Hand-over note, after visiting a group of regional food and water testing laboratories.

They need a benchtop real-time PCR instrument: it cycles a small plate of sealed samples through set temperatures and reads their fluorescence in every cycle. Samples now wait a day for a shared machine. We plan 1,000 a year, at a factory cost of 2,500 euros each, tools included.

**The plate (fixed)**
- 48 wells, 8 x 6, pitch 4.5 mm, 20 microlitres each.
- Cones 3.4 mm across at the shoulder, 17 degrees included, 5.2 mm long.
- Clear film 9.8 mm above the shoulder, over openings of 3.1 mm. Its glue alone does not hold at 95 °C.
- Outline 40 x 31 mm, 47 mm over the lifting tabs, one corner cut by 4 mm. A reversed plate must be obvious.

**Performance**
- Samples cycle between 55 and 95 °C. Heating at 4.5 K/s or more, wells within 0.3 °C of each other, no condensation under the film.
- Four dyes, excited near 470 and 560 nm, read near 525, 580, 625 and 685 nm. All wells, all colours, within 10 s.
- Six runs a day of 45 cycles, 250 days a year, for five years.

**Place and handling**
- 375 mm wide, 350 mm deep without the cord. A shelf hangs 450 mm above the bench, and nothing may touch it, open or closed.
- One person carries it: 13 kg at most.
- One gloved finger opens it (20 N); one hand closes it (80 N).
- It survives 150 N leaned on top, 100 N on the opening control, and a 50 N tug past fully open.

**Surroundings**
- Room at 15 to 30 °C. Wiped with 70% ethanol. A dropped plate spills 1 ml, which must not reach the electrics.
- 100 to 240 V through an IEC 60320 C14 inlet, 600 W at most. Ethernet.
- IEC 61010-1 and IEC 61010-2-010.

The designer's answer:

**1. What the plate and the users ask for**

At 95 °C the air trapped in a well and its water vapour stand about 1.08 bar above the room. On 48 openings of 3.1 mm (362 mm²) that lifts the film with 39 N, so something warm, flat and transparent to the readings must press harder than that. The duty is 6 x 45 x 250 x 5 = 337,500 thermal cycles.

**2. Getting at the plate: a lid, not a drawer**

A drawer has to bring the plate out from under the optics, about 125 mm. If it carries only the plate, the block must first drop more than 5.2 mm to free the cones. If it carries the block, 13 A leads and the heat sink travel too. Either way it needs a second motion, up and down.

A lid that carries optics and hot plate needs none. Its hinge lies low at the rear, 175 mm above the bench, and opens 25 degrees. The front edge then reaches about 392 mm, under the shelf. Two 70 N gas springs, 40 mm ahead of the hinge, raise it and stop it after 16 mm of stroke.

**3. A hollow, stirred block**

A solid aluminium block of 45.5 x 42 x 7.5 mm stores 35 g x 0.9 = 31 J/K and evens out only by conduction. I take fine silver, hollow, with a 3.4 mm post under each well. It stores 74 g x 0.235 = 17 J/K, plus 6 J/K for 4.2 ml of silicone oil. Two paddles drive the oil round the posts. Gas fills a sixth of the hollow, for the oil to expand into.

With base, samples and plate the total is about 37 J/K, so 4.5 K/s takes 167 W. A 50 mm Peltier module rated 24 V, 14 A draws up to 336 W, and reversing the current makes it cool.

**4. No shaft through the oil**

A rotating seal would face hot oil at 6,000 rpm for years. Instead each paddle's driven end runs in a closed stainless can, and a pair of magnets turns it through a 0.4 mm floor. I estimate 1.3 N mm of coupling against at most 0.4 N mm of drag.

**5. Clamping the thermal stack**

Four springs of about 219 N press the stack together: 875 N / 2,500 mm² = 0.35 MPa. They stay sprung while the parts expand. The clamp frame is aluminium, because a plastic one would creep. A PEEK bezel keeps the block's heat from it. The bezel carries a post for the plate's cut corner; a reversed plate stands 6.5 mm high there.

Below is an extruded sink, 120 x 120 mm with fifteen 45 mm fins, in a sheet-steel duct with a 92 mm fan.

**6. Holding the film down**

An aluminium platen with 48 holes of 3 mm is heated to 105 °C, above the samples, so that water does not condense on the film. Four springs press it: 4 x 3.07 N/mm x 4.7 mm = 58 N. That leaves 19 N to press the film onto the plate. It floats 2 mm, so the film, not the hinge, sets its level.

**7. Four colours in ten seconds**

A travelling reading head must stop 48 times, 0.2 s each, on two axes. Four cameras break the cost aim. One camera sees all wells at once, through one of four filters on a slide. Filters are 20 mm apart, 2.5 turns of a screw with 8 mm lead. At about half a second a move, three moves leave some 2 s for each exposure.

Two arrays of 48 LEDs, one per excitation band, send each LED's light to its own well. Mirrors turn it down through a 50:50 splitter, which turns the fluorescence rearward to the camera. The splitter costs half the light on each pass, but lets lamps and camera both look almost straight down the wells.

**8. A latch for one finger**

Moments about the hinge when shut:
- Platen: 58 N x 125 mm = 7,250 N mm.
- Gas springs beyond the lid's weight: about 1,950 N mm (estimate).
- Foam light seal: about 1,600 N mm (estimate).

The sum, 10,800 N mm, gives 50 N on the hooks at 217 mm and 59 N at the middle of the grip at 182 mm.

The hooks are part of a steel rocker that pivots almost under them, so the pull does not open it. They slide on PTFE. At the button, friction takes 50 x 0.1 x 121.5 / 84 = 7.2 N and the return spring 5.2 N. The pull's lever about the pivot grows to 3.4 mm before the hooks let go, which adds 50 x 3.4 / 84 = 2.0 N: together 14.4 N. A tongue of the duct stops the rocker 130 mm above the bench, nearly level with the button at 126 mm, so a hard push goes into the duct.

**9. Steel carries, plastic covers**

Chassis and lid frame are folded from 1.5 mm steel. They carry the latch, hinge and spring loads and need no moulds, which serves the cost aim. The panels are 2.5 mm flame-retardant PC-ABS. The deck forms a bowl round the block, with a closed-cell seal beneath, to hold a spill.

Two keyholes in the plinth's floor fit over 5 mm screws in the bench, whose heads, up to 10 mm across, stand 8.5 mm clear of it. Set over them, the instrument is pushed 14 mm back, the way a tug on the open lid would push it. To carry it, one person draws it forward and lifts. The screws are to come in the box, with a card that sets their places and height; neither is in the model yet. The bench must be drilled, and the laboratories have yet to say whether they allow it. If not, the rear feet must reach 60 mm further back and 1 kg of ballast must sit near the front edge: about 23,400 N mm against the tug's 21,600, still within the depth and mass allowed.

Two switches in series must see the lid shut before the platen heats. A 120 °C cut-out on the block disables the Peltier drive.

**Making, at 1,000 a year**
- Panels, deck, plinth, bezel, shroud: injection moulding, with draft, even walls and cored bosses.
- Chassis, frames, duct, latch: laser and brake, with bend radii of one thickness.
- Block: forged blank, milled, polished and brazed to its base; 1.1 mm between posts sets the cutter.
- Optical parts, clamp frame, platen: milled or turned aluminium, black anodised.
- Pins, bushes and bearings: turned. Button: die-cast zinc.

**Bought**
- 24 V, 450 W supply, fused inlet, fan, Peltier module, stirrer motors.
- Camera, lenses, filters, linear guide, stepper with screw.
- Gas springs, sensors, magnets, fasteners.

**Assembly**
1. Braze block, base and cans; fit paddles, fill, plug and leak-test; add the bezel.
2. Stack sink, module, block and motors; tighten the clamp.
3. Fit side panels, plinth, controller, latch, baffle and duct to the chassis, then front and button. Set hooks and thermal unit to gauges on the hinge holes. Fit the deck.
4. Build platen and optics on the lid frame; turn the lens tubes and slide the LED boards until the spots lie in the platen's holes. Add the hood.
5. Hang the lid, pin the gas springs, set the striker.
6. Fit the rear panel with supply and fan, then the cover. Calibrate and test earthing.

**Check against the brief**
- Plate, and reversed plate obvious: met, 8 x 6 wells at 4.5 mm; reversed, it stands 6.5 mm high at one corner.
- Heating 4.5 K/s up to 95 °C: power suffices on paper, 167 W of up to 336 W, with the module's own heat capacity and the losses still to add; to be tested.
- Wells within 0.3 °C, no condensation: to be tested.
- Film held: met, 58 N against 39 N.
- Four dyes: met, two excitation bands (452-486 and 542-582 nm) and four filters (505-545, 562-596, 604-644 and 665-705 nm). The dye read near 580 nm must be excited near 470 nm, as its filter overlaps the upper excitation band. Ten seconds: to be tested.
- 337,500 cycles: to be tested, above all paddles, module and oil joints.
- Width and depth: met, 336 of 375 mm, and 310 of 350 mm over button and screw heads.
- Shelf at 450 mm: met, about 392 mm open, 320 mm shut.
- Mass: met, 11 of 13 kg.
- Opening force: 14.4 N at the button's centre, 18 N at its round part's lower edge, of 20 N; friction to be tested. On the bar below: missed.
- Closing force: about 63 N with the latch's ramp, or 70 N at the grip's rear edge; the foam's share to be tested.
- 150 N on top, 100 N on the button: to be tested.
- 50 N tug: to be tested on the gas springs, as it pulls each with 50 x 230 / 33 / 2 = 174 N. Standing free, the instrument would tip: at the open grip, 407 mm from the rear feet's edge, the tug turns it back with up to 50 x 407 = 20,350 N mm; the weight, centred near mid-depth (estimate), 128 mm ahead of the rear feet's edge, holds only 108 x 128 = 13,800. The bench screws, 252 mm ahead of that edge, hold the other 6,550 N mm with 6,550 / 252 = 26 N between them; until the laboratories agree to them, this need stays open.
- Inlet and voltage: met, a C14 inlet and a supply for 100 to 240 V. Ethernet: the openings and peg holes are there, but the controller's jack must still be added to the model. Input: met, 450 W / 0.9 = 500 W of 600 W.
- Room temperature, ethanol, spill: to be tested.
- Both safety standards: not met while the hot platen can be touched; the rest to be tested.
- 2,500 euros: not costed; parts, labour and tools must be priced before release. One camera, folded frames and bought drives serve it.

**Weak spots I accept, but for the hot platen and the bar**
- A corner well sends the camera only about 74% of a middle well's light (estimate); calibration must correct it.
- With the lid open, the shroud reaches just 1 mm below the hot platen, whose face can still be touched. A lock must keep the lid itself shut, even without power, until platen and block are cool enough to touch; this also keeps the film pressed down over hot samples. Where its bolt sits, what drives it and how long the wait after a run lasts are to be worked out.
- The bar below the button moves with it, but pressing there takes more force, over 20 N from 24 mm below the button's centre (14.4 x 84 / 60), and near its foot does not open the lid. The bar must become a fixed part of the front, so that only the round button moves.

The model below still lacks the lock, the Ethernet jack and a settled hold against the tug, and its bar still moves. I won't release it until all four are put right.

design.py (build123d, millimetres) builds the pieces and their assembly, and ends with product, the parts list, where each made piece names the folder of its shop programs. Its other words: bodies: what moves as one, the first standing still; joins: how the copies of a body hold; joints: a tree, each at 0 in the pose drawn; stops: copies that meet at the end of a range; loops: pins that close a linkage; couples: gears, screws, belts and cables; followers: pushed along until they touch; springs: their two ends; order: each copy with the way it comes from, and how far; show: about six seconds of the product at work; yearly: how many are made in a year; spec: the ratings, loads, sizes and flows of such a product; harnesses: wires and cables with their ends, holds and runs, cut to length; fills: oil, gas, sand, potting or vacuum in a vessel, not drawn. Part 1 of 3:

FILE: design.py
"""48-well real-time qPCR instrument: a stirred silver block in the base, optics and heated platen in the lid."""
from functools import cache
from itertools import pairwise
from math import cos, radians, sin, tan

from build123d import *


# Case. Panels and frames share one origin: the middle of the footprint, on the bench.
FRONT, SHELL_BACK, BACK, HALF, TOP = -150, 31, 152, 167.5, 320
WALL, DRAFT, GAP, EDGE_R, CROWN_R = 2.5, 0.75, 0.4, 16, 2300
INSIDE_R = 1  # behind edges that are sharp outside
SEAM_X, SEAM_Y, GROOVE_Z, CROWN_Y = 151, -97, 256.5, -42
FOOT_H, BASE_LOW, BAND_LOW, BAND_TOP, LID_LOW = 5, 21, 152.5, 159.5, 160
DECK_Z, DECK_T, DECK_BACK, STEP_HALF, STEP_FRONT, BOWL_R, BOWL_FLOOR_R = 170, 3, 50, 154, -124, 53, 39
PLINTH_HALF, PLINTH_FRONT, PLINTH_BACK, SLOT_PITCH, SLOTS = 136, -146, 136, 6.8, 39
TOWER_HALF, TOWER_LOW, TOWER_TOP, TOWER_SHOULDER = 157, 26, 300, 268
SIDE_RIM, LID_RIM = SEAM_X + GAP, TOWER_HALF + 1.5
VENT_D, VENT_X, VENT_PITCH, VENT_TOP, VENT_H, VENT_COLUMNS, VENT_ROWS = 4.4, 30, 8.1, 89, 57, 15, 14
GRIP_L, GRIP_W, GRIP_DEPTH = 129, 36, 5
BUTTON_Z, BUTTON_D, BUTTON_PROUD, BAR_W, BAR_L, SURROUND_W = 126, 31, 6, 21.5, 97, 42
BADGE_X, BADGE_Z = 125, 105
STATUS_X, STATUS_Y, STATUS_Z, STATUS_ROW, DOT_PITCH, PIPE_T = -113, -120, 282, 10.5, 6.25, 4

# Chassis, latch and hinge
SHEET, PCB, STANDOFF, CLINCH_D, WASHER, PANEL_PLAY, EDGE_BREAK = 1.5, 1.6, 8, 4.2, 0.5, 0.3, 0.5
PAN, SIDE, REAR, NOSE = 27, 150, 145, -138  # outer faces of the chassis
FLOOR = PAN + SHEET
CHEEK_X, CHEEK_Y, CHEEK_TOP = 117, 25, 225
PIN_Z, ROCKER_PIN_Y, ROCKER_HALF, LATCH_SPRING_Z, PRESS = 42, -133, 22, 70, 2.7
HOOK_X, HOOK_W, HOOK_BEND, HOOK_LEG, HOOK_BITE, HOOK_FLAT, CATCH_Z, LINER_W, LINER_T = 61, 28, 145, 14, 2.5, 0.4, 163.5, 6, 1
PIN_D, PIN_END, CLIP_X, CLIP_W, CLIP_D = 3.9, 26.5, 24, 0.65, 3.2  # grooves for E-clips DIN 6799 3.2
PIVOT_Y, PIVOT_Z, PIVOT_D, PIVOT_THREAD, OPEN = 85, 175, 10, 13, 25
ARM, LID_PAN, LIP_Z, RIB_X, RIB_FRONT, RIB_BACK, RIB_TOP = 110, 176, 201.5, 148, -123, -25, 304
LID_FLOOR = LID_PAN + SHEET
BUSH_HOLE, BUSH_NECK, BUSH_GRIP = 13, 13.09, SHEET + 0.2
BUSH_BORE, BUSH_NOSE, BUSH_L = PIVOT_D + 0.2, 4, SIDE - SHEET - ARM - 0.3
STRUT_Y, STRUT_L, STRUT_SHOULDER, STRUT_WASHER = 45, 144, 8, 1
STRUT_Z = PIN_Z + STRUT_L
STROKE = (Vector(0, STRUT_Y, STRUT_Z) - (0, PIVOT_Y, PIVOT_Z)).rotate(Axis.X, -OPEN).add((0, PIVOT_Y - STRUT_Y, PIVOT_Z - PIN_Z)).length - STRUT_L

# Thermal unit, about the middle of the sink's seat
BLOCK_Y, SINK_Z, SINK_T, SINK_FROM, SINK_TO, FINS, FIN_PITCH, FIN_H = -40, 141, 10, -55, 65, 15, 6.5, 45
DUCT_HALF, THROAT, BAFFLE_Y, FAN, FAN_T, FAN_Z, FAN_LEAD_Y, FAN_LEAD_Z = 60, 48, -103.5, 92, 25, 79, REAR - 14, 55
PAD, PELTIER, PELTIER_T, BASE_T = 0.2, 50, 3.8, 1
BLOCK_L, BLOCK_W, BLOCK_H, BLOCK_R, ROOM_L, ROOM_W, ROOM_H, ROOM_R, RACE = 45.5, 42, 7.5, 1.5, 37.5, 39, 5, 2.2, 6
BLOCK_LOW = 2 * PAD + PELTIER_T + BASE_T
COLUMNS, ROWS, PITCH = 8, 6, 4.5  # an eighth of a 384-well plate, ANSI/SLAS 4 pitch
WELL_D, WELL_DEPTH, WELL_TAPER, POST_D = 3.4, 5.5, tan(radians(8.5)), 3.4
PADDLE_Y, PADDLE_Z, PADDLE_D, BLADE_W, SHAFT_D, TAIL_D, BEARING_D = 16.5, 3.4, 4.4, 4, 2, 1.5, 5
BEARING_L, JOURNAL_L, GLAND_D, GLAND_FROM, GLAND_L, PLUG_HEAD = (BLOCK_L - ROOM_L) / 2, 2.6, 3.4, 1.2, 1.3, 5.8
CAN_D, CAN_BORE, CAN_L, CAN_FLOOR, MAGNET_X, MAGNET_L, MAGNET_GAP = 5.6, 4.2, 8, 0.4, 23.1, 3, 1
MOTOR_X, MOTOR_L, MOTOR_W, MOTOR_H, SENSOR_Y = 31, 20, 12, 10, 5
CLAMP_L, CLAMP_W, CLAMP_LOW, CLAMP_EAR, CLAMP_TOP, LONG_POST, SHORT_POST = 110, 82, 2, 8, 15.4, 20, 12
CLAMP_LEDGE, WINDOW_L, WINDOW_W, SINK_THREAD, SINK_HOLE = BLOCK_LOW + 1, BLOCK_L - 4, BLOCK_W - 4, 7, 4
BEZEL_L, BEZEL_W, BEZEL_T, SKIRT_H, KEY_AT = BLOCK_L + 2.2, BLOCK_W + 2.2, 1.5, 1.2, (-19, 15.4)
PILOT_X, PILOT_Y, PILOT_D, PILOT_L, PILOT_HOLE, PILOT_DEPTH = -12, 26, 3, 14, 2.97, 6
PLATE_L, PLATE_W, PLATE_H, PLATE_T, PLATE_TAB = 40, 31, 9.8, 0.8, 3.5
PLATEN_L, PLATEN_W, PLATEN_T, PLATEN_R, APERTURE, SHROUD_H, PEG_HOLE = 56, 46, 4, 4, 3, 15.5, 3.1
PLATEN_Z = SINK_Z + BLOCK_LOW + BLOCK_H + PLATE_H
PLATEN_DROP = PLATEN_Z + PLATEN_T + SHORT_POST - LID_FLOOR
SPRINGS = {  # wire, outside, active coils, free length, fitted length
    "Latch spring": (0.8, 6.5, 9, 24, LONG_POST - SHEET),
    "Clamp spring": (1.8, 9.5, 3, 14.8, LONG_POST - CLAMP_EAR),  # 220 N each: 0.35 MPa on the Peltier module
    "Platen spring": (0.7, 5.8, 6, 13.2, LID_PAN - PLATEN_Z - PLATEN_T)}  # 58 N in all, against 39 N of vapour under the film

# Optics, about the block's axis on the lid's floor
BEAM, BODY, BODY_WALL, BODY_H, CAP_T, LENS_SEAT = 60, 35, 6, 78, 3, 4.5
LAMP_Z, HEAD_L, HEAD_W, HEAD_TOP, HEAD_ROOF = 100, 52, 34, 117, 4
WEDGE_L, WEDGE_W, MIRROR_X, MIRROR_TILT, MIRROR_T, SPLITTER = 28, 16, 7, 43.3, 1, 35
SPIGOT_D, SPIGOT_L, TUBE_L, STOP_D, LENS_D, FIELD_D, FILTER_SEAT, FIELD_SEAT, LED_PITCH = 24, 6, 82, 8, 20, 30, 3, 72, 2.6
LENSES = {  # plano-convex: diameter, edge, focal length. Each LED is imaged on its well, and its light falls within 5 degrees of upright
    "Field lens": (FIELD_D, 2, 75), "Projection lens": (LENS_D, 2, 50), "Plate lens": (50, 3, 125), "Collecting lens": (LENS_D, 2, 125)}
FILTER_D, FILTER_PITCH, FILTER_DEPTH, CARRIER_Y, CARRIER_T, CARRIER_HALF, CARRIER_R, STEM = 15, 20, 3, BODY + 8, 10, 55, 3.2, 12
RAIL_Z, LEAD_Z, LEAD, LEAD_D, LEAD_L, NUT_D, NUT_L, NUT_FLANGE, STEPPER_X, CAMERA_Y = 36, 15, 8, 3.5, 120, 7, 8, 1.5, 58, 83
SHIFT, HOME_H, FELT_D, FELT_T = 2 * FILTER_PITCH, 5, 30, 2
TRAVEL = SHIFT + 3  # each way, to the stops

# Boards (opposite corners, screw holes, their size) and mains parts
BOARDS = {
    "Controller": ((0, 0), (180, 105), [(x, y) for x in (22, 110, 174) for y in (6, 99)], 3.2),
    "Optics board": ((-85, -24), (85, 24), [(x, y) for x in (-79, 79) for y in (-18, 18)] + [(0, -18)], 3.2),
    "LED board": ((-24, -24), (50, 24), [(0, -18.5), (0, 18.5)], 4.3),  # slid until its spots lie on the wells
    "Status board": ((-17, -27), (55, 17), [(-7, -21), (24, 10)], 3.2)}
MOUNT_H, LEAD_HOLE, GROMMET_D, FAN_GROMMET_D, LUG_T, REED_T, REED_HOLE, INLET_T = 3.5, 47, 9, 14, 0.9, 6, 7, 2.5
SOCKET_PEGS = [(7.8, 59.7), (20.2, 59.7), (77.2, 86.3), (77.2, 98.7), (10.4, 19.3), (10.4, 30.7)]
SUPPLY_L, SUPPLY_H, SUPPLY_T, SUPPLY_Z, INLET_X, INLET_Z, NETWORK_X, NETWORK_Z = 232, 81, 31, 190, -105, 80, 133.5, 70

RIGHT, LEFT, AFT, FORE, UP, DOWN = (1, 0, 0), (-1, 0, 0), (0, 1, 0), (0, -1, 0), (0, 0, 1), (0, 0, -1)
XY, XZ, YZ, CUT, KEEP = Plane.XY, Plane.XZ, Plane.YZ, Mode.SUBTRACT, Mode.INTERSECT
ON, UNDER = (Align.CENTER, Align.CENTER, Align.MIN), (Align.CENTER, Align.CENTER, Align.MAX)


def seats(way, *points):
    """Places whose z axis points that way."""
    return [Plane(point, z_dir=way).location for point in points]


def pairs(way, *points):
    """Seats on the right, then their mirror images on the left."""
    return seats(way, *points) + seats((-way[0], *way[1:]), *[(-x, y, z) for x, y, z in points])


def four(x, y, z=0):
    return [Pos(a, b, z) for a in (x, -x) for b in (y, -y)]


def within(frames, places):
    return [frame * place for frame in frames for place in places]


# Where the units stand
THERMAL, OPTICS, PLATEN = (Pos(0, BLOCK_Y, z) for z in (SINK_Z, LID_FLOOR, PLATEN_Z))
BLOCK = THERMAL * Pos(0, 0, BLOCK_LOW)
BUTTON = Pos(0, FRONT, BUTTON_Z) * Rot(90, 0, 0)
CARRIER = OPTICS * Pos(0, CARRIER_Y + CARRIER_T, BEAM) * Rot(90, 0, 0)
RAIL = OPTICS * Pos(0, BODY, RAIL_Z) * Rot(-90, 0, 0)
DRIVE = OPTICS * Pos(STEPPER_X, CARRIER_Y + CARRIER_T / 2)
STEPPER = DRIVE * Pos(SHEET, 0, LEAD_Z) * Rot(0, -90, 0)
CAMERA = OPTICS * Pos(0, CAMERA_Y + SHEET, BEAM) * Rot(90, 0, 0)
HOME = OPTICS * Pos(2 - SHIFT - STEM, CARRIER_Y + CARRIER_T / 2, 0)  # sees the carrier's stem 3 mm before the stop
FAN_AT, SUPPLY = (Pos(0, REAR - SHEET, z) * Rot(90, 0, 0) for z in (FAN_Z, SUPPLY_Z))
INLET = Pos(INLET_X, REAR, INLET_Z) * Rot(-90, 0, 0)
EARTHS = seats(FORE, (-75, REAR, 125), (-132, REAR, 150)) + seats(RIGHT, (-SIDE, 100, 205)) + seats(LEFT, (SHEET - ARM, 66, 189))
GROMMETS = [OPTICS * Pos(LEAD_HOLE, 0), *seats(RIGHT, (DUCT_HALF, FAN_LEAD_Y, FAN_LEAD_Z))]
STIRRERS = [Rot(0, 0, a) * Pos(0, -PADDLE_Y, PADDLE_Z) * Rot(0, 90, 0) for a in (0, 180)]
TUBES = [OPTICS * Plane((s * (HEAD_L / 2 - SPIGOT_L), 0, LAMP_Z), FORE, (s, 0, 0)).location for s in (1, -1)]
MIRRORS = [OPTICS * Pos(s * MIRROR_X, 0, LAMP_Z) * Rot(0, 0, -90 * s) * Rot(MIRROR_TILT, 0, 0) for s in (1, -1)]
WEDGE, SPLITTER_AT = OPTICS * Pos(0, 0, LAMP_Z) * Rot(90, 0, 0), Pos(0, 0, BEAM) * Rot(45, 0, 0)
BRACKETS, ANCHORS = ([Pos(s * x, y, FLOOR) * Rot(0, 0, 90 - s * 90) for s in (1, -1)] for x, y in ((ROCKER_HALF + 0.3, ROCKER_PIN_Y), (ARM - SHEET, STRUT_Y)))
STRUTS = [Pos(s * (ARM + STRUT_WASHER + STRUT_SHOULDER / 2), STRUT_Y, PIN_Z) for s in (1, -1)]
STRUT_PINS = pairs(RIGHT, (ARM, STRUT_Y, PIN_Z)) + pairs(RIGHT, (ARM, STRUT_Y, STRUT_Z))
SWITCHES = [Pos(x, CHEEK_Y + SHEET, 175) * Rot(-90, 0, 0) for x in (126, -126)]
CLAMP_POSTS, PLATEN_POSTS = four(46, 35), four(PLATEN_L / 2 - PLATEN_R, PLATEN_W / 2 - PLATEN_R, PLATEN_T)
PILOT, SHROUD_PEGS = Pos(PILOT_X, PILOT_Y, CLAMP_TOP), [Pos(0, s * (BODY - BODY_WALL / 2)) for s in (1, -1)]
LATCH_POST = Pos(0, BAFFLE_Y - WASHER, LATCH_SPRING_Z) * Rot(90, 0, 0)
SINK_SENSOR, PLATEN_SENSOR = THERMAL * Pos(27, 58), PLATEN * Pos(24, 6, PLATEN_T)
MOUNTS = [(host, Pos(x, y, z) * Rot(0, 0, turn)) for host, z, turn, points in (  # for cable ties; the bundle runs along x
    ("Heat sink-1", SINK_Z, 0, [(30, -88), (-30, -88), (50, 18)]),
    ("Duct-1", SINK_Z - SINK_T, 0, [(45, 68), (45, 88), (-45, 88), (50, 103), (25, 120)]),
    ("Lid frame-1", LID_FLOOR, 90, [(55, 60), (97, -15), (LEAD_HOLE, -58), (-75, 60)])) for x, y in points]
BOARD_AT = {
    "Controller": [Plane((SIDE - STANDOFF, REAR - 2.5, 45), FORE, LEFT).location],
    "Optics board": [Pos(0, -106, LID_PAN + STANDOFF)],
    "LED board": within(TUBES, [Pos(0, 0, TUBE_L + PCB) * Rot(180, 0, 0)]),
    "Status board": [Pos(STATUS_X, STATUS_Y + PCB, STATUS_Z) * Rot(90, 0, 0)]}


def board_holes(name, z, turn=0):
    return within(BOARD_AT[name], [Pos(x, y, z) * Rot(turn, 0, 0) for x, y in BOARDS[name][2]])


M3, SHORT_M3, TAPPING = "ISO7380 M3x6", "ISO7380 M3x5", "TAPPING 2.9x9.5"
SCREWS = {  # standard, and the seats of the heads
    "Plinth screw": (TAPPING, pairs(UP, (120, -110, FLOOR), (135, 105, FLOOR))),
    "Front screw": (TAPPING, pairs(AFT, *[(139, NOSE + SHEET, z) for z in (102, 140)])),
    "Base side screw": (TAPPING, pairs(LEFT, *[(SIDE - SHEET, y, z) for y in (-110, 10) for z in (60, 128)])),
    "Bracket screw": (M3, within(BRACKETS, [Pos(12, y, SHEET) for y in (-4.5, 4.5)])),
    "Anchor screw": (M3, within(ANCHORS, [Pos(7.5, y, SHEET) for y in (-11, 11)])),
    "Button screw": ("ISO7380 M3x8", seats(AFT, *[(0, STEP_FRONT + SHEET, BUTTON_Z - z) for z in (0, 30)])),
    "Baffle screw": (M3, pairs(UP, (48, BAFFLE_Y - 8, FLOOR + SHEET))),
    "Duct screw": (M3, pairs(UP, *[(DUCT_HALF + 8, y, FLOOR + SHEET) for y in (-85, 100)])),
    "Sink screw": ("ISO4762 M3x16", within([THERMAL], four(THROAT + 5, 48))),
    "Controller screw": (M3, board_holes("Controller", PCB)),
    "Panel screw": (M3, pairs(RIGHT, *[(SIDE, REAR - 11, z) for z in (39, 215)])),
    "Supply screw": (M3, within([SUPPLY * Rot(180, 0, 0)], four(105, 30, SHEET))),
    "Fan screw": ("TAPPING 4.8x13", within([FAN_AT * Rot(180, 0, 0)], four(41.25, 41.25, SHEET))),
    "Inlet screw": (M3, within([INLET], [Pos(x, 0, INLET_T) for x in (-20, 20)])),
    "Cover screw": ("ISO7380 M3x10", pairs(AFT, *[(132, BACK, z) for z in (42, 222)])),
    "Deck screw": ("ISO10642 M3x8", pairs(UP, (115, -75, DECK_Z), (133, 8, DECK_Z))),
    "Cheek screw": ("ISO7380 M3x12", within(SWITCHES, [Rot(180, 0, 0) * Pos(0, REED_HOLE, SHEET)])),
    "Pivot screw": ("ISO7380 M5x12", pairs(RIGHT, (SIDE, PIVOT_Y, PIVOT_Z))),
    "Striker screw": ("ISO4017 M3x6", pairs(FORE, (HOOK_X, NOSE - SHEET, 187))),  # a spanner reaches them from under the open lid
    "Shroud screw": ("ISO7380 M3x10", within([OPTICS * Rot(180, 0, 0)], four(20, BODY - BODY_WALL / 2, SHEET + 2))),
    "Cap screw": ("ISO7380 M3x8", within([OPTICS], four(20, BODY - BODY_WALL / 2, BODY_H + CAP_T))),
    "Head screw": ("ISO7380 M3x10", within([OPTICS * Rot(180, 0, 0)], four(HEAD_L / 2 - 4, HEAD_W / 2 - 4, -BODY_H))),
    "Splitter screw": ("ISO7380 M3x8", within([OPTICS], pairs(UP, (12, 22.5, BODY_H + CAP_T)))),
    "Wedge screw": ("ISO7380 M3x10", within([OPTICS], pairs(UP, (6, 0, HEAD_TOP)))),
    "Tube screw": ("ISO4026 M3x5", within([OPTICS], pairs(UP, ((HEAD_L - SPIGOT_L) / 2, 0, LAMP_Z + SPIGOT_D / 2 + 4.98)))),
    "LED screw": ("ISO7380 M3x8", board_holes("LED board", -WASHER, 180)),
    "Rail screw": ("ISO4762 M2x6", within([RAIL], [Pos(x, 0, 2.5) for x in (-22.5, 22.5)])),
    "Carrier screw": ("ISO4762 M2x12", within([RAIL], four(4, 6, CARRIER_Y + CARRIER_T - BODY))),
    "Stepper screw": ("ISO4762 M2x4", within([STEPPER], four(8, 8, SHEET))),
    "Drive screw": (SHORT_M3, within([DRIVE], [Pos(11, y, SHEET) for y in (-16, 16)])),
    "Home screw": ("ISO7380 M3x8", [HOME * Pos(0, 0, HOME_H)]),
    "Camera screw": (M3, within([CAMERA], four(17, 17, SHEET))),
    "Stand screw": (SHORT_M3, within([OPTICS], pairs(UP, (29, CAMERA_Y + 14, SHEET)))),
    "Optics board screw": (M3, board_holes("Optics board", PCB)),
    "Status screw": ("TAPPING 2.9x13", board_holes("Status board", 0, 180)),
    "Lid top screw": (TAPPING, pairs(DOWN, *[(138, y, RIB_TOP - SHEET) for y in (-85, -35)])),
    "Lid front screw": (TAPPING, pairs(AFT, *[(138, RIB_FRONT + SHEET, z) for z in (218, 285)])),
    "Lid side screw": (TAPPING, pairs(LEFT, *[(RIB_X - SHEET, y, z) for y in (-105, -35) for z in (215, 285)])),
    "Hood screw": (M3, pairs(DOWN, *[(137, y, LIP_Z - SHEET) for y in (-108, -55)]))}


def under(*names, frame=Location()):
    """The seats of these screws, as seen from a piece that stands at frame."""
    return [frame.inverse() * seat for name in names for seat in SCREWS[name][1]]


CLINCH_NUTS = [(sheet, seat * Pos(0, 0, -grip - SHEET) * Rot(180, 0, 0)) for sheet, grip, heads in (  # grip: what the screw clamps
    ("Chassis", SHEET, under("Bracket screw", "Anchor screw", "Baffle screw", "Duct screw")), ("Chassis", DECK_T, under("Deck screw")),
    ("Duct", SINK_T, under("Sink screw")), ("Splitter bracket", CAP_T, under("Splitter screw")),
    ("Rear panel", SHEET + PANEL_PLAY, under("Panel screw")), ("Rear panel", INLET_T, under("Inlet screw")), ("Rear panel", BACK - REAR, under("Cover screw")),
    ("Lid frame", SHEET, under("Striker screw", "Drive screw", "Stand screw")), ("Lid frame", HOME_H, under("Home screw")),
    ("Right hood rib", SHEET, under("Hood screw")[:2]), ("Left hood rib", SHEET, under("Hood screw")[2:])) for seat in heads]


def pressed(z):
    """The y of the rocker's back at that height, with the button pressed."""
    return ROCKER_PIN_Y + (STEP_FRONT + SHEET - ROCKER_PIN_Y) / cos(radians(PRESS)) + (z - PIN_Z) * tan(radians(PRESS))


# Features; each works on the part that is being built
def pad(sketch, plane, start, end, taper=0, mode=Mode.ADD):
    """Extrudes a sketch on one of the three main planes, from start to end along the third axis."""
    axis = Vector(*map(abs, plane.z_dir))
    solid = extrude([f if f.normal_at().Z > 0 else -f for f in sketch.faces()], abs(end - start), taper=taper, mode=Mode.PRIVATE)
    if (end - start) * axis.dot(plane.z_dir) < 0:
        solid = solid.mirror(XY)
    return add(Pos(axis * start) * plane.location * solid, mode=mode)


def prism(plane, start, end, *corners, r=0, taper=0, mode=Mode.ADD):
    """Extrudes a polygon, or the rectangle between two corners; r rounds it."""
    if len(corners) == 2:
        (a, b), (c, d) = corners
        corners = (a, b), (c, b), (c, d), (a, d)
    with BuildSketch() as outline:
        Polygon(*corners, align=None)
        if r:
            fillet(outline.vertices(), r)
    return pad(outline.sketch, plane, start, end, taper, mode)


def slab(length, width, start, end, **options):
    return prism(XY, start, end, (-length / 2, -width / 2), (length / 2, width / 2), **options)


def both(*half):
    """A symmetric outline from its right half."""
    return [*half, *[(-x, y) for x, y in reversed(half)]]


def keyed(length, width, cut):
    """A rectangle without its corner at well A1."""
    x, y = length / 2, width / 2
    return (-x, -y), (x, -y), (x, y), (cut - x, y), (-x, y - cut)


def strip(plane, start, end, *line):
    """Sheet that is bent along a line, with inner radii of one thickness; the metal lies to the line's left."""
    line = [Vector(point) for point in line]
    left = [(b - a).normalized().rotate(Axis.Z, 90) for a, b in pairwise(line)]
    other = [p + (m + n) * SHEET / (1 + m.dot(n)) for p, m, n in zip(line, left[:1] + left, left + left[-1:])]
    with BuildSketch() as section:
        Polygon(*line, *reversed(other), align=None)
        for p, q, m, n in zip(line[1:], other[1:], left, left[1:]):
            inner, outer = (q, p) if m.cross(n).Z > 0 else (p, q)
            fillet(section.vertices().sort_by_distance(inner)[0], SHEET)
            fillet(section.vertices().sort_by_distance(outer)[0], 2 * SHEET)
    pad(section.sketch, plane, start, end)


def turned(*profile, mode=Mode.ADD):
    """Revolves a profile of (radius, z) about z."""
    with BuildSketch(XZ) as section:
        Polygon(*profile, align=None)
    return revolve(section.sketch, Axis.Z, mode=mode)


def rod(d, start, end, mode=Mode.ADD):
    with Locations((0, 0, (start + end) / 2)):
        Cylinder(d / 2, abs(end - start), mode=mode)


def holes(places, d, depth=8):
    with Locations(*places):
        Cylinder(d / 2, depth, align=UNDER, mode=CUT)


def clinch_holes(name):
    holes([place for sheet, place in CLINCH_NUTS if sheet == name], CLINCH_D, SHEET)


def tapped(places, depth, start=0, d=3):
    """Blind M3 or M4 holes that begin start under their seats."""
    holes(places, d, start + depth)
    holes(places, {3: 2.5, 4: 3.3}[d], start + depth + 1.5)


def bosses(places, skin, drop=SHEET, length=24, cored=24, draft=0.6):
    """Cored bosses for screws, from drop under each head to the wall; skin ends inside that wall."""
    lean = tan(radians(draft))
    with BuildPart() as boss:
        with Locations((0, 0, -drop)):
            Cone(3 + length * lean, 3, length, align=UNDER)
            Cone(1.2 - cored * lean, 1.2, cored, align=UNDER, mode=CUT)
    add([solid for place in places if (stub := place * boss.part & skin) for solid in stub.solids()])


def wells():
    return GridLocations(PITCH, PITCH, COLUMNS, ROWS)


# Outer bodies; inset gives the room inside
def crown(y, z):
    return Pos(0, y, z - CROWN_R) * Rot(0, 90, 0) * Solid.make_sphere(CROWN_R)


@cache
def lid_body(inset=0):
    with BuildPart() as body:
        with BuildSketch(YZ):
            with BuildLine():
                arc = ThreePointArc((FRONT - 0.7 + inset, 150), (FRONT + 10 + inset, GROOVE_Z), (FRONT + 20.5 + inset, 325))
                Polyline(arc @ 1, (SHELL_BACK + 10, 325), (SHELL_BACK + 10, 150), arc @ 0)
            make_face()
        extrude(amount=HALF - inset, both=True)
        add(crown(CROWN_Y, TOP - inset), mode=KEEP)
        fillet([e for e in body.edges() if e.center().Y < SHELL_BACK and e.center().Z > LID_LOW], EDGE_R - inset)
    return body.part


@cache
def base_body(inset=0):
    half, low = HALF - inset, BASE_LOW + inset
    with BuildPart() as body:
        with BuildSketch(XZ) as section:
            with BuildLine():
                arc = ThreePointArc(*[(x, low + x * x / (2 * CROWN_R)) for x in (-half, 0, half)])
                Polyline(arc @ 1, (half, DECK_Z), (-half, DECK_Z), arc @ 0)
            make_face()
            fillet(section.vertices().group_by(Axis.Y)[0], EDGE_R - inset)
        extrude(amount=HALF, both=True)
        prism(XY, 0, TOP, (-half, FRONT + inset), (half, BACK), r=EDGE_R - inset, mode=KEEP)
    return body.part


@cache
def tower_body(inset=0):
    half, shoulder = TOWER_HALF - inset, TOWER_SHOULDER - 0.6 * inset
    with BuildPart() as body:
        prism(XZ, SHELL_BACK + GAP, BACK - inset, *both((half, TOWER_LOW + inset), (half, shoulder), (half - 80, shoulder + 41)), r=6 - inset, taper=1)
        add(crown(-100, TOWER_TOP - inset), mode=KEEP)
        fillet(body.faces().sort_by(Axis.Y)[-1].edges(), 4 - inset)
    return body.part


@cache
def plinth_body(inset=0):
    narrow, wide, step = PLINTH_HALF - inset, TOWER_HALF - 1 - inset, SHELL_BACK + GAP + inset
    with BuildPart() as body:
        prism(XY, PAN, FOOT_H + inset, *both((narrow, PLINTH_FRONT + inset), (narrow, step), (wide, step), (wide, PLINTH_BACK - inset)), r=2, taper=1)
        if inset:
            fillet(body.edges().group_by(Axis.Z)[0], INSIDE_R)
    return body.part


@cache
def deck_body(inset=0):
    with BuildPart() as body:
        prism(XY, BAND_LOW, BAND_TOP - inset, (-HALF - 0.5 + inset, FRONT - 0.5 + inset), (HALF + 0.5 - inset, BACK), r=EDGE_R - inset, taper=2)
        fillet(body.edges().group_by(Axis.Z)[-1], 1.5)
        prism(XY, BAND_TOP - inset, DECK_Z - inset, (-STEP_HALF - 0.5 + inset, STEP_FRONT + inset), (STEP_HALF + 0.5 - inset, PIVOT_Y), r=5 - inset, taper=3)
        fillet(body.edges().group_by(Axis.Z)[-1], 1)
        fillet(body.faces().filter_by(Axis.Z).sort_by(Axis.Z)[1].inner_wires().edges(), DECK_T / 2 + inset)
        with Locations((0, BLOCK_Y, BAND_TOP - inset)):
            Cone(BOWL_FLOOR_R + inset / 3, BOWL_R + inset / 3, DECK_Z - BAND_TOP, align=ON, mode=CUT)
        fillet([e for e in body.edges().filter_by(GeomType.CIRCLE) if e.radius > 2 * EDGE_R], 6)
        outline = both((HALF + 5, FRONT - 5), (HALF + 5, SHELL_BACK), (SEAM_X, SHELL_BACK), (SEAM_X, CHEEK_Y - 2), (ARM + 4, CHEEK_Y - 2), (85, DECK_BACK))
        if not inset:
            prism(XY, BAND_LOW, DECK_Z + 1, *outline, taper=DRAFT, mode=KEEP)
    return body.part


def grip_outline(grow):
    with BuildSketch() as outline:
        with Locations((0, SEAM_Y)):
            SlotOverall(GRIP_L + 2 * grow, GRIP_W + 2 * grow)
    return outline.sketch


def keyhole(grow):
    with BuildSketch() as outline:
        with Locations((0, -BAR_L / 2)):
            RectangleRounded(BAR_W + 2 * grow, BAR_L + 2 * grow, 4 + grow)
        Circle(BUTTON_D / 2 + 1.4 * grow)
    return outline.sketch


def status_windows(grow):
    with BuildSketch() as outline:
        with GridLocations(0, 2 * STATUS_ROW, 1, 2):
            SlotCenterToCenter(4 * DOT_PITCH, 4.6 + 2 * grow)
        with GridLocations(DOT_PITCH, 0, 5, 1):
            Circle(2.2 + grow)
    return outline.sketch


# Case
def side_panel(body, low, high, rim, screws, left):
    """A dished side whose rear wall reaches in to x = rim."""
    with BuildPart() as room:
        add(body(WALL))
        split(bisect_by=Plane((HALF, SHELL_BACK - WALL, 0), z_dir=Vector(FORE).rotate(Axis.Z, -DRAFT)))
        fillet(room.faces().sort_by(Axis.Y)[-1].edges(), INSIDE_R)
    with BuildPart() as panel:
        add(body())
        prism(YZ, SIDE_RIM, HALF + 1, (FRONT - 5, low), (SHELL_BACK, high), taper=DRAFT, mode=KEEP)
        add(room.part, mode=CUT)
        add(body(WALL).split(YZ.offset(rim), Keep.BOTTOM), mode=CUT)
        bosses(under(screws)[:4], body(WALL / 2))
        if left:
            mirror(about=YZ, mode=Mode.REPLACE)
    return panel.part


def make_base_side(left=False):
    return side_panel(base_body, 0, BAND_LOW - 0.1, SIDE_RIM, "Base side screw", left)


def make_lid_side(left=False):
    return side_panel(lid_body, LID_LOW, TOP + 5, LID_RIM, "Lid side screw", left)


def make_lid_front():
    with BuildPart() as front:
        add(lid_body())
        prism(XZ, SEAM_Y, FRONT - 5, (-SEAM_X, LID_LOW - GAP), (SEAM_X, TOP + 5), taper=0.55, mode=KEEP)
        add(lid_body(WALL), mode=CUT)
        pad(grip_outline(0.2), XY, TOP - 10, TOP + 1, mode=CUT)
        prism(YZ, -HALF, HALF, (FRONT + 8, GROOVE_Z - 1.8), (FRONT + 10.7, GROOVE_Z), (FRONT + 8, GROOVE_Z + 1.8), mode=CUT)
        pad(Pos(STATUS_X, STATUS_Z) * status_windows(0), XZ, FRONT, STATUS_Y, mode=CUT)
        outside = front.faces().filter_by(lambda face: face.inner_wires()).sort_by(Axis.Y)[0]
        chamfer([edge for rim in outside.inner_wires() for edge in rim.edges()], 0.6)
        notch = prism(YZ, -HALF, HALF, (SEAM_Y - GRIP_W / 2 - 0.5, TOP - GRIP_DEPTH - WALL), (0, TOP), mode=Mode.PRIVATE)
        for x in (-45, -15, 15, 45):  # ribs that the grip rests on
            rib = prism(XZ, FRONT, SEAM_Y, (x - 1.1, TOP - 22), (x + 1.1, TOP), taper=0.55, mode=Mode.PRIVATE)
            add((rib - notch) & lid_body(WALL / 2))
        bosses(under("Lid front screw"), lid_body(WALL / 2))
        bosses(under("Status screw"), lid_body(WALL / 2), PCB + PIPE_T)
    return front.part


APRON = both((HALF, 0), (HALF, TOWER_SHOULDER - 3), (110, TOWER_TOP - 4), (40, TOWER_TOP - 1.5))  # its lower edge follows the rear cover


def make_lid_top():
    with BuildPart() as room:
        prism(XY, TOWER_SHOULDER, TOP, (-HALF, FRONT), (HALF, SHELL_BACK + 0.3), taper=DRAFT)
        add(crown(CROWN_Y, TOP - WALL), mode=KEEP)
    with BuildPart() as top:
        prism(XY, TOWER_SHOULDER, TOP + 1, (-SEAM_X - 0.2, SEAM_Y - 0.2), (SEAM_X + 0.2, SHELL_BACK + 2), taper=DRAFT)
        add(crown(CROWN_Y, TOP), mode=KEEP)
        add(room.part, mode=CUT)
        prism(XZ, 0, BACK, *APRON, mode=CUT)
        pad(grip_outline(0.2), XY, TOP - 10, TOP + 1, mode=CUT)
        rib = prism(XY, TOP, RIB_TOP + 1, (-130, SEAM_Y + GRIP_W / 2 + 6), (130, SEAM_Y + GRIP_W / 2 + 7.8), taper=DRAFT, mode=Mode.PRIVATE)
        add(rib & crown(CROWN_Y, TOP - WALL / 2))  # stiffens the top behind the grip
        bosses(under("Lid top screw"), crown(CROWN_Y, TOP - WALL / 2))
    return top.part


@cache
def grip_dish(inset=0):
    with BuildPart() as dish:
        pad(grip_outline(-inset), XY, TOP, TOP - GRIP_DEPTH - WALL + inset, taper=2)
        fillet(dish.edges().group_by(Axis.Z)[0], 7 - inset)
    return dish.part


def make_grip():
    with BuildPart() as grip:
        pad(grip_outline(5), XY, TOP - 10, TOP)  # flange for bonding
        split(bisect_by=XZ.offset(-SEAM_Y + GRIP_W / 2 - 3), keep=Keep.BOTTOM)
        add(crown(CROWN_Y, TOP - WALL), mode=KEEP)
        pad(grip_outline(0), XY, TOP - 10, TOP)
        add(crown(CROWN_Y, TOP - WALL - 1.5), mode=CUT)
        add(grip_dish())
        add(crown(CROWN_Y, TOP - 0.8), mode=KEEP)
        add(grip_dish(WALL), mode=CUT)
        with BuildSketch(XY.offset(TOP - GRIP_DEPTH)):
            with Locations((0, SEAM_Y)), GridLocations(0, 8.5, 1, 3):
                SlotOverall(GRIP_L - 19, 2)
        extrude(amount=0.6, taper=40)
    return grip.part


def make_light_pipe():
    """Stands on the status board and ends just inside the windows."""
    screws = [Pos(x, y) for x, y in BOARDS["Status board"][2]]
    with BuildPart() as pipe:
        prism(XY, 2, PIPE_T, (-17, -26), (29, 15), r=2)
        pad(status_windows(-0.15), XY, PIPE_T, 20, taper=0.6)
        split(bisect_by=Plane((0, 0, 15), z_dir=(0, 0.14, 1)), keep=Keep.BOTTOM)
        with Locations(*screws):
            rod(6.5, 0, 2)
            rod(3.2, 0, PIPE_T, CUT)
    return pipe.part


def make_base_front():
    columns = [(VENT_X + (i + row % 2 / 2) * VENT_PITCH, row) for row in range(VENT_ROWS) for i in range(VENT_COLUMNS - row % 2)]
    vents = [Pos(s * x, VENT_TOP - (VENT_H - x * x / (2 * CROWN_R)) * row / (VENT_ROWS - 1)) for x, row in columns for s in (1, -1)]
    with BuildSketch() as outline:  # the rows of vents fan out to follow its bowed lower edge
        Rectangle(2 * SEAM_X - GAP, BAND_LOW - 0.1, align=(Align.CENTER, Align.MIN))
        with Locations((0, BASE_LOW + CROWN_R)):
            Circle(CROWN_R, mode=KEEP)
        add(Pos(0, BUTTON_Z) * keyhole(2.4), mode=CUT)
    with BuildPart() as front:
        pad(outline.face().make_holes([vent * Wire.make_circle(VENT_D / 2) for vent in vents]), XZ, FRONT + WALL, FRONT)
        bosses(under("Front screw"), base_body(WALL / 2))
    return front.part


def make_surround():
    with BuildPart() as surround:
        with BuildSketch():
            Circle(SURROUND_W / 2)
            Rectangle(SURROUND_W, BUTTON_Z - BASE_LOW, align=(Align.CENTER, Align.MAX))
        extrude(amount=2)
        fillet(surround.edges().group_by(Axis.Z)[-1], 1)
        pad(keyhole(2.2), XY, 0, -1)  # locating collar
        pad(keyhole(1), XY, -1, 2, mode=CUT)
    return surround.part


@cache
def button_body(inset=0):
    with BuildPart() as body:
        prism(XY, -2, 3.5 - inset, (inset - BAR_W / 2, inset - BAR_L), (BAR_W / 2 - inset, 0), r=4 - inset, taper=3)
        fillet(body.edges().group_by(Axis.Z)[-1], 1.5 - inset / 2)
        with BuildSketch(XY.offset(-2)):
            Circle(BUTTON_D / 2 - inset)
        extrude(amount=BUTTON_PROUD + 2 - inset, taper=3)
        fillet(body.edges().group_by(Axis.Z)[-1], 0.8)
    return body.part


def make_button(as_cast=False):
    """Screwed to the rocker on two posts."""
    heads = under("Button screw", frame=BUTTON)
    with BuildPart() as button:
        add(button_body())
        add(button_body(2), mode=CUT)
        bosses([*heads, Pos(0, -74) * heads[0]], button_body(1) + Solid.make_box(20, 100, 40, Plane((-10, -90, -40))), length=32, cored=9, draft=1)
        if not as_cast:
            tapped(heads, 8, SHEET)
        with Locations((0, 0, BUTTON_PROUD + 0.6)):
            for ring in range(1, 7):
                Torus(2.1 * ring, 1, mode=CUT)
    return button.part


def make_badge():
    with BuildPart() as badge:
        slab(48, 19, 0, 1.5, r=3)
        fillet(badge.edges().group_by(Axis.Z)[-1], 1.2)
    return badge.part


LOBE = [(15, -30), (15, -25), (30, -25), (35, -14), (35, -6), (27, 0), (27, 25), (2, 25), (-3, 31), (-19, 31), (-35, 15), (-35, 4), (-28, -4), (-28, -25), (-15, -25), (-15, -30)]


def make_deck():
    with BuildPart() as deck:
        add(deck_body())
        add(deck_body(DECK_T), mode=CUT)
        prism(XY, BAND_LOW, DECK_Z, *[(x, BLOCK_Y + y) for x, y in LOBE], r=2, mode=CUT)
        holes([THERMAL * Pos(0, 0, CLAMP_TOP + 1)], 2 * BOWL_R)  # seat for the bowl seal
        for x in (HOOK_X, -HOOK_X):
            prism(XY, DECK_Z, BAND_LOW, (x - HOOK_W / 2 - 1.5, ROCKER_PIN_Y - 1.5), (x + HOOK_W / 2 + 1.5, pressed(DECK_Z) + 1), taper=-DRAFT, mode=CUT)
        with Locations(*under("Deck screw")):
            CounterSinkHole(1.7, 3.36, DECK_T + 1, 90)
    return deck.part


def make_bowl_seal():
    """Closed-cell foam, squeezed by a third between deck and clamp frame, so that spills stay in the bowl"""
    with BuildPart() as seal:
        with BuildSketch():
            Polygon(*LOBE, align=None)
            offset(amount=4)
        extrude(amount=1.5)
        prism(XY, 0, 1.5, *LOBE, r=2, mode=CUT)
    return seal.part


def make_plinth():
    with BuildSketch() as slots:
        with Locations((0, (FOOT_H + PAN) / 2 + 0.5)), GridLocations(SLOT_PITCH, 0, SLOTS, 1):
            RectangleRounded(4, 17, 1)
    with BuildSketch() as keyholes:  # pushed back onto two screws in the bench, they keep the front down when the open lid is tugged
        with Locations((0, -110)), GridLocations(80, 0, 2, 1):
            Circle(6)
        with Locations((0, -117)), GridLocations(80, 0, 2, 1):
            SlotOverall(20, 6, rotation=90)
    with BuildPart() as plinth:
        add(plinth_body())
        add(plinth_body(WALL), mode=CUT)
        pad(slots.sketch, XZ, PLINTH_FRONT, PLINTH_FRONT + 4, mode=CUT)
        pad(keyholes.sketch, XY, FOOT_H, FOOT_H + WALL, mode=CUT)
        bosses(under("Plinth screw"), plinth_body(WALL / 2))
    return plinth.part


def tower_opening():
    """The rear cover's open underside, round the chassis; its edges lean as far as wall and chassis allow, for the mould to shut on them"""
    with BuildPart() as opening:
        prism(XZ, SHELL_BACK, REAR + 1, (-SIDE - 5.3, 0), (SIDE + 5.3, PAN + 12), taper=2.3)
    return opening.part


def make_rear_cover():
    with BuildSketch() as openings:
        with Locations((0, FAN_Z)), GridLocations(7, 30, 13, 3):
            SlotOverall(27, 4.5, rotation=90)
        with Locations((0, 255)), GridLocations(8, 0, 25, 1):
            SlotOverall(20, 3, rotation=90)
        with Locations((INLET_X, INLET_Z)):
            RectangleRounded(50, 60, 2)
        with Locations((NETWORK_X, NETWORK_Z)):
            RectangleRounded(28, 26, 2)
    with BuildPart() as cover:
        add(tower_body())
        add(tower_body(WALL), mode=CUT)
        add(tower_opening(), mode=CUT)
        with Locations(*under("Cover screw")):
            rod(7.5, -WALL, REAR - BACK)
        holes(under("Cover screw"), 3.4)
        pad(openings.sketch, XZ, REAR, BACK, mode=CUT)
    return cover.part


# Sheet steel
def make_chassis(as_bent=False):
    bend, ledge = 2 * SHEET, DECK_Z - DECK_T
    with BuildPart() as chassis:
        strip(XZ, NOSE + bend, REAR, (0, PAN), (SIDE, PAN), (SIDE, PAN + 10))
        prism(XY, PAN, FLOOR, (0, NOSE - 5), (45, NOSE + bend))
        prism(YZ, SIDE - SHEET, SIDE, (NOSE + bend, PAN + 10), (REAR, PAN + 10), (REAR, CHEEK_TOP), (CHEEK_Y + bend, CHEEK_TOP),
              (CHEEK_Y + bend, 138), (-10, 138), (-10, ledge - bend), (-105, ledge - bend), (-120, 150), (NOSE + bend, 150))
        strip(XY, 94, 148, (130, NOSE), (SIDE, NOSE), (SIDE, NOSE + 10))  # tab for the front
        strip(XZ, -90, -60, (SIDE, ledge - 10), (SIDE, ledge), (107, ledge))  # tab for the deck
        strip(XY, ledge + SHEET, CHEEK_TOP, (CHEEK_X, CHEEK_Y), (SIDE, CHEEK_Y), (SIDE, CHEEK_Y + 10))  # cheek
        strip(YZ, CHEEK_X, 140, (0, ledge - SHEET), (CHEEK_Y + SHEET, ledge - SHEET), (CHEEK_Y + SHEET, ledge + 10))
        with BuildSketch(XY.offset(PAN)):  # air from the plinth
            with Locations((85, -117)), GridLocations(10, 0, 5, 1):
                SlotOverall(26, 6, rotation=90)
        extrude(amount=SHEET, mode=CUT)
        mirror(about=YZ)
        holes(under("Plinth screw", "Front screw", "Base side screw", "Panel screw", "Cheek screw"), 3.4)
        holes(under("Pivot screw"), 5.2)
        holes(pairs(RIGHT, (SIDE, STRUT_Y, PIN_Z)), 10)  # for the key to the strut pins
        holes(under("Controller screw"), CLINCH_D, 12)
        holes([EARTHS[2] * Pos(0, 0, SHEET)], 4)
        clinch_holes("Chassis")
        if not as_bent:  # fingers that lift the instrument meet the pan's rear edge
            prism(YZ, -SIDE, SIDE, (REAR - EDGE_BREAK, PAN), (REAR, PAN), (REAR, PAN + EDGE_BREAK), mode=CUT)
    return chassis.part


def make_rear_panel():
    half = SIDE - SHEET - PANEL_PLAY
    with BuildPart() as panel:
        strip(XY, FLOOR + 2, SUPPLY_Z + SUPPLY_H / 2, *both((half, REAR - 18), (half, REAR)))
        prism(XZ, REAR - SHEET, REAR, (INLET_X - 14.3, INLET_Z - 24), (INLET_X + 14.3, INLET_Z + 24), r=0.5, mode=CUT)
        prism(XZ, REAR - SHEET, REAR, (NETWORK_X - 8, NETWORK_Z - 9), (NETWORK_X + 7.5, NETWORK_Z + 9), r=0.5, mode=CUT)
        holes(seats(AFT, (0, REAR, FAN_Z)), FAN - 5)
        holes(under("Fan screw"), 5.2)
        holes(under("Supply screw"), 3.4)
        holes(within(EARTHS[:2], [Pos(0, 0, SHEET)]), 4)
        clinch_holes("Rear panel")
    return panel.part


def make_duct():
    """A tunnel from the baffle to the fan; the sink's fins hang through its roof, whose tongue stops the rocker behind the button."""
    roof, inner = SINK_Z - SINK_T - SHEET, DUCT_HALF - SHEET
    with BuildSketch() as slots, GridLocations(10, 0, 4, 1):
        SlotOverall(20, 4, rotation=90)
    with BuildPart() as duct:
        strip(XZ, BAFFLE_Y + 2, REAR - 4, *reversed(both((DUCT_HALF + 15, FLOOR), (inner, FLOOR), (inner, roof))))
        prism(XY, roof, SINK_Z, (-THROAT, BLOCK_Y + SINK_FROM - 0.5), (THROAT, BLOCK_Y + SINK_TO + 0.5), r=1, mode=CUT)
        prism(XY, roof, roof + SHEET, *both((ROCKER_HALF - 4, pressed(roof + SHEET)), (THROAT - 3, BAFFLE_Y + 2)))
        pad(Pos(70, 105) * slots.sketch, YZ, inner, DUCT_HALF, mode=CUT)  # draw air over the controller's bridge
        pad(Pos(0, 105) * slots.sketch, XY, roof, SINK_Z, mode=CUT)  # and over the supply
        holes(GROMMETS[1:], FAN_GROMMET_D)
        holes(under("Duct screw"), 3.4)
        clinch_holes("Duct")
    return duct.part


def make_baffle():
    """Shuts the tunnel round the fins, and seats the latch spring; it is slid until the hooks meet a gauge on the chassis's pivot holes."""
    shelf = SINK_Z - SINK_T - FIN_H - 1
    with BuildPart() as baffle:
        strip(YZ, -DUCT_HALF, DUCT_HALF, (BAFFLE_Y - 14, FLOOR), (BAFFLE_Y + SHEET, FLOOR), (BAFFLE_Y + SHEET, SINK_Z - SINK_T))
        prism(XZ, BAFFLE_Y, BAFFLE_Y + SHEET, (-THROAT - 1, shelf - 5), (THROAT + 1, SINK_Z), mode=CUT)
        strip(YZ, 1 - THROAT, THROAT - 1, (BLOCK_Y + SINK_TO, shelf), (BAFFLE_Y, shelf), (BAFFLE_Y, shelf - 10))
        with BuildSketch(*under("Baffle screw")):
            SlotOverall(5.4, 3.4, rotation=90)
        extrude(amount=-SHEET, mode=CUT)
        holes([LATCH_POST], 3.2)
    return baffle.part


def make_bracket():
    with BuildPart() as bracket:
        strip(XZ, -9, 9, (0, PIN_Z - FLOOR + 6.5), (0, 0), (18, 0))
        holes(under("Bracket screw", frame=BRACKETS[0])[:2], 3.4)
        holes(seats(LEFT, (0, 0, PIN_Z - FLOOR)), 4.1)
    return bracket.part


def make_strut_anchor():
    """Its foot lies under the strut, so that the screws take the pull nearly in line."""
    with BuildPart() as anchor:
        strip(XZ, -18, 18, (0, PIN_Z - FLOOR + 9), (0, 0), (18, 0))
        holes(under("Anchor screw", frame=ANCHORS[0])[:2], 3.4)
        holes(seats(LEFT, (0, 0, PIN_Z - FLOOR)), 5.1)
    return anchor.part


HOOK_WAY = Vector(-sin(radians(HOOK_BEND)), cos(radians(HOOK_BEND)))
HOOK_TIP = Vector(STEP_FRONT + HOOK_LEG * HOOK_WAY.X, CATCH_Z + 0.04 - HOOK_FLAT)


def make_latch_rocker(as_bent=False):
    """Pivots under its hooks, so that the lid's pull does not open it; their tips are ground flat, to slide on the striker's pads."""
    ridge, bar_low, bar_top = HOOK_TIP - HOOK_WAY * HOOK_LEG, BUTTON_Z + 8, BAND_LOW + 2
    with BuildPart() as rocker:
        strip(XY, PIN_Z - 8, bar_low - 3, (ROCKER_HALF, ROCKER_PIN_Y - 6.5), (ROCKER_HALF, STEP_FRONT + SHEET), (0, STEP_FRONT + SHEET))
        prism(XZ, STEP_FRONT, STEP_FRONT + SHEET, (0, BUTTON_Z), (ROCKER_HALF - 2 * SHEET, bar_top))
        prism(XZ, STEP_FRONT, STEP_FRONT + SHEET, (0, bar_low), (HOOK_X + HOOK_W / 2, bar_top))
        strip(YZ, HOOK_X - HOOK_W / 2, HOOK_X + HOOK_W / 2, HOOK_TIP, ridge, (STEP_FRONT, bar_low))
        if not as_bent:
            prism(YZ, 0, HALF, (HOOK_TIP.X - 2, bar_top), (HOOK_TIP.X + 2, HOOK_TIP.Y + HOOK_FLAT), mode=CUT)
        mirror(about=YZ)
        holes(under("Button screw"), 3.4)
        holes(pairs(RIGHT, (ROCKER_HALF, ROCKER_PIN_Y, PIN_Z)), 4.1)
        with BuildSketch(XZ.offset(-STEP_FRONT)):
            with Locations((0, LATCH_SPRING_Z + 0.25)):
                SlotOverall(5.1, 4.4, rotation=90)
        extrude(amount=-SHEET, mode=CUT)
    return rocker.part


def make_latch_pin():
    with BuildPart() as pin:
        rod(PIN_D, -PIN_END, PIN_END)
        chamfer(pin.edges().filter_by(GeomType.CIRCLE), 0.3)
        with Locations((0, 0, CLIP_X), (0, 0, -CLIP_X - CLIP_W)):
            add(ring(CLIP_D, PIN_D + 1, CLIP_W), mode=CUT)
    return pin.part


def make_striker():
    half, low = HOOK_X + HOOK_W / 2 + 3, CATCH_Z - LINER_T - SHEET
    with BuildPart() as striker:
        strip(YZ, -half, half, (NOSE - SHEET, 195), (NOSE - SHEET, low), (HOOK_TIP.X + HOOK_BITE, low))
        with BuildSketch(XZ.offset(-NOSE)):  # slots, to set the height at which it catches
            with Locations(*[(seat.position.X, seat.position.Z) for seat in under("Striker screw")]):
                SlotOverall(5.4, 3.4, rotation=90)
        extrude(amount=SHEET, mode=CUT)
    return striker.part


def make_striker_pad():
    with BuildPart() as liner:
        slab(HOOK_W + 6, LINER_W, 0, LINER_T, r=1)
    return liner.part


def make_lid_frame():
    bend, rear, lip_end = 2 * SHEET, PIVOT_Y - 15, 0
    with BuildPart() as frame:
        strip(XZ, STEP_FRONT, rear, (0, LID_PAN), (ARM, LID_PAN), (ARM, LIP_Z - SHEET), (RIB_X, LIP_Z - SHEET))
        prism(YZ, 0, RIB_X, (lip_end, LIP_Z - bend), (rear, LIP_Z), mode=CUT)
        strip(YZ, 0, ARM - bend, (NOSE, 195), (NOSE, LID_PAN), (STEP_FRONT + 1, LID_PAN))
        prism(YZ, ARM - SHEET, ARM, (rear, LID_PAN + bend), (PIVOT_Y, LIP_Z - bend))
        prism(YZ, ARM - SHEET, ARM, (rear + 2, PIVOT_Z - 13), (PIVOT_Y + 13, LIP_Z - bend), r=8)
        mirror(about=YZ)
        with Locations(OPTICS):
            slab(40, 29, -SHEET, 0, r=3, mode=CUT)
        holes(GROMMETS[:1], GROMMET_D)
        holes(within([OPTICS], PLATEN_POSTS), 4.2)
        holes([OPTICS * SHROUD_PEGS[0]], PEG_HOLE)
        with BuildSketch(OPTICS * SHROUD_PEGS[1]):  # the front peg only keeps the shroud from turning
            SlotCenterToCenter(1, PEG_HOLE, rotation=90)
        extrude(amount=-SHEET, mode=CUT)
        holes(pairs(RIGHT, (ARM, PIVOT_Y, PIVOT_Z)), BUSH_HOLE)
        holes(STRUT_PINS[2:], 5.1)
        holes([EARTHS[3] * Pos(0, 0, SHEET)], 4)
        holes(under("Optics board screw"), CLINCH_D, 12)
        holes(under("Shroud screw", "Hood screw"), 3.4)
        clinch_holes("Lid frame")
    return frame.part


def make_hood_rib(left=False):
    bend, edge = 2 * SHEET, RIB_X - 17
    with BuildPart() as rib:
        strip(XZ, RIB_FRONT + bend, RIB_BACK, (edge, LIP_Z), (RIB_X, LIP_Z), (RIB_X, RIB_TOP), (edge, RIB_TOP))
        strip(XY, LIP_Z + 8, RIB_TOP - 8, (edge, RIB_FRONT), (RIB_X, RIB_FRONT), (RIB_X, RIB_FRONT + 10))
        prism(YZ, edge, RIB_X, (RIB_FRONT + 22, LIP_Z + 24), (RIB_BACK - 16, RIB_TOP - 28), r=8, mode=CUT)
        holes(under("Lid top screw", "Lid front screw", "Lid side screw"), 3.4)
        clinch_holes("Right hood rib")
        if left:
            mirror(about=YZ, mode=Mode.REPLACE)
    return rib.part


def make_pivot_shaft():
    half = SIDE - SHEET
    ends = seats(UP, (0, 0, half)) + seats(DOWN, (0, 0, -half))
    with BuildPart() as shaft:
        rod(PIVOT_D, -half, half)
        holes(ends, 5, PIVOT_THREAD)
        holes(ends, 4.2, PIVOT_THREAD + 1.5)
    return shaft.part


BUSH_OUTSIDE = [(6.3, -BUSH_NOSE), (6.8, -2), (6.8, 0), (8, 0), (8, BUSH_L)]

def make_pivot_bush():
    """Its barb snaps through the lid's arm and its neck is tight there; its body spaces the arm from the chassis."""
    with BuildPart() as bush:
        turned(*BUSH_OUTSIDE, (BUSH_BORE / 2, BUSH_L), (BUSH_BORE / 2, -BUSH_NOSE))
        with Locations((0, 0, -BUSH_GRIP)):
            add(ring(BUSH_NECK, BUSH_HOLE + 2, BUSH_GRIP), mode=CUT)
    return bush.part


def make_spring(name):
    wire, outside, _, _, fitted = SPRINGS[name]
    return ring(outside - 2 * wire, outside, fitted)


# Thermal unit
FIN = both((-1, -SINK_T), (-0.7, -SINK_T - FIN_H))
SINK_SECTION = both((DUCT_HALF, -SINK_T), (DUCT_HALF, 0)) + [((i - FINS // 2) * FIN_PITCH + x, z) for i in range(FINS) for x, z in FIN]


def make_heat_sink():
    with BuildPart() as sink:
        prism(XZ, SINK_FROM, SINK_TO, *SINK_SECTION)
        holes(under("Sink screw", frame=THERMAL), SINK_HOLE, SINK_T)  # wide: a gauge on the pivot holes places the wells
        tapped(CLAMP_POSTS, SINK_THREAD, d=4)
    return sink.part


def make_block():
    """The fluid stands round a post under each well, and in a race for each paddle."""
    with BuildPart() as block:
        slab(BLOCK_L, BLOCK_W, 0, BLOCK_H, r=BLOCK_R)
        slab(ROOM_L, ROOM_W, 0, ROOM_H, r=ROOM_R, mode=CUT)
        with GridLocations(0, 2 * PADDLE_Y, 1, 2):
            slab(ROOM_L, RACE, 0, RACE, r=ROOM_R, mode=CUT)
        with wells():
            rod(POST_D, 0, ROOM_H)
            with Locations((0, 0, BLOCK_H)):
                Cone(WELL_D / 2 - WELL_DEPTH * WELL_TAPER, WELL_D / 2, WELL_DEPTH, align=UNDER, mode=CUT)
        with Locations(*STIRRERS):
            with Locations(Rot(180, 0, 0) * Pos(0, 0, BLOCK_L / 2)):
                CounterSinkHole(BEARING_D / 2, PLUG_HEAD / 2, BLOCK_L, 90)
        holes(seats(RIGHT, (BLOCK_L / 2, SENSOR_Y, PADDLE_Z)), 1.5, 2.7)
    return block.part


def make_block_base(stock=0):
    with BuildPart() as base:
        slab(PELTIER, PELTIER, -BASE_T - stock, 0, r=3)
    return base.part
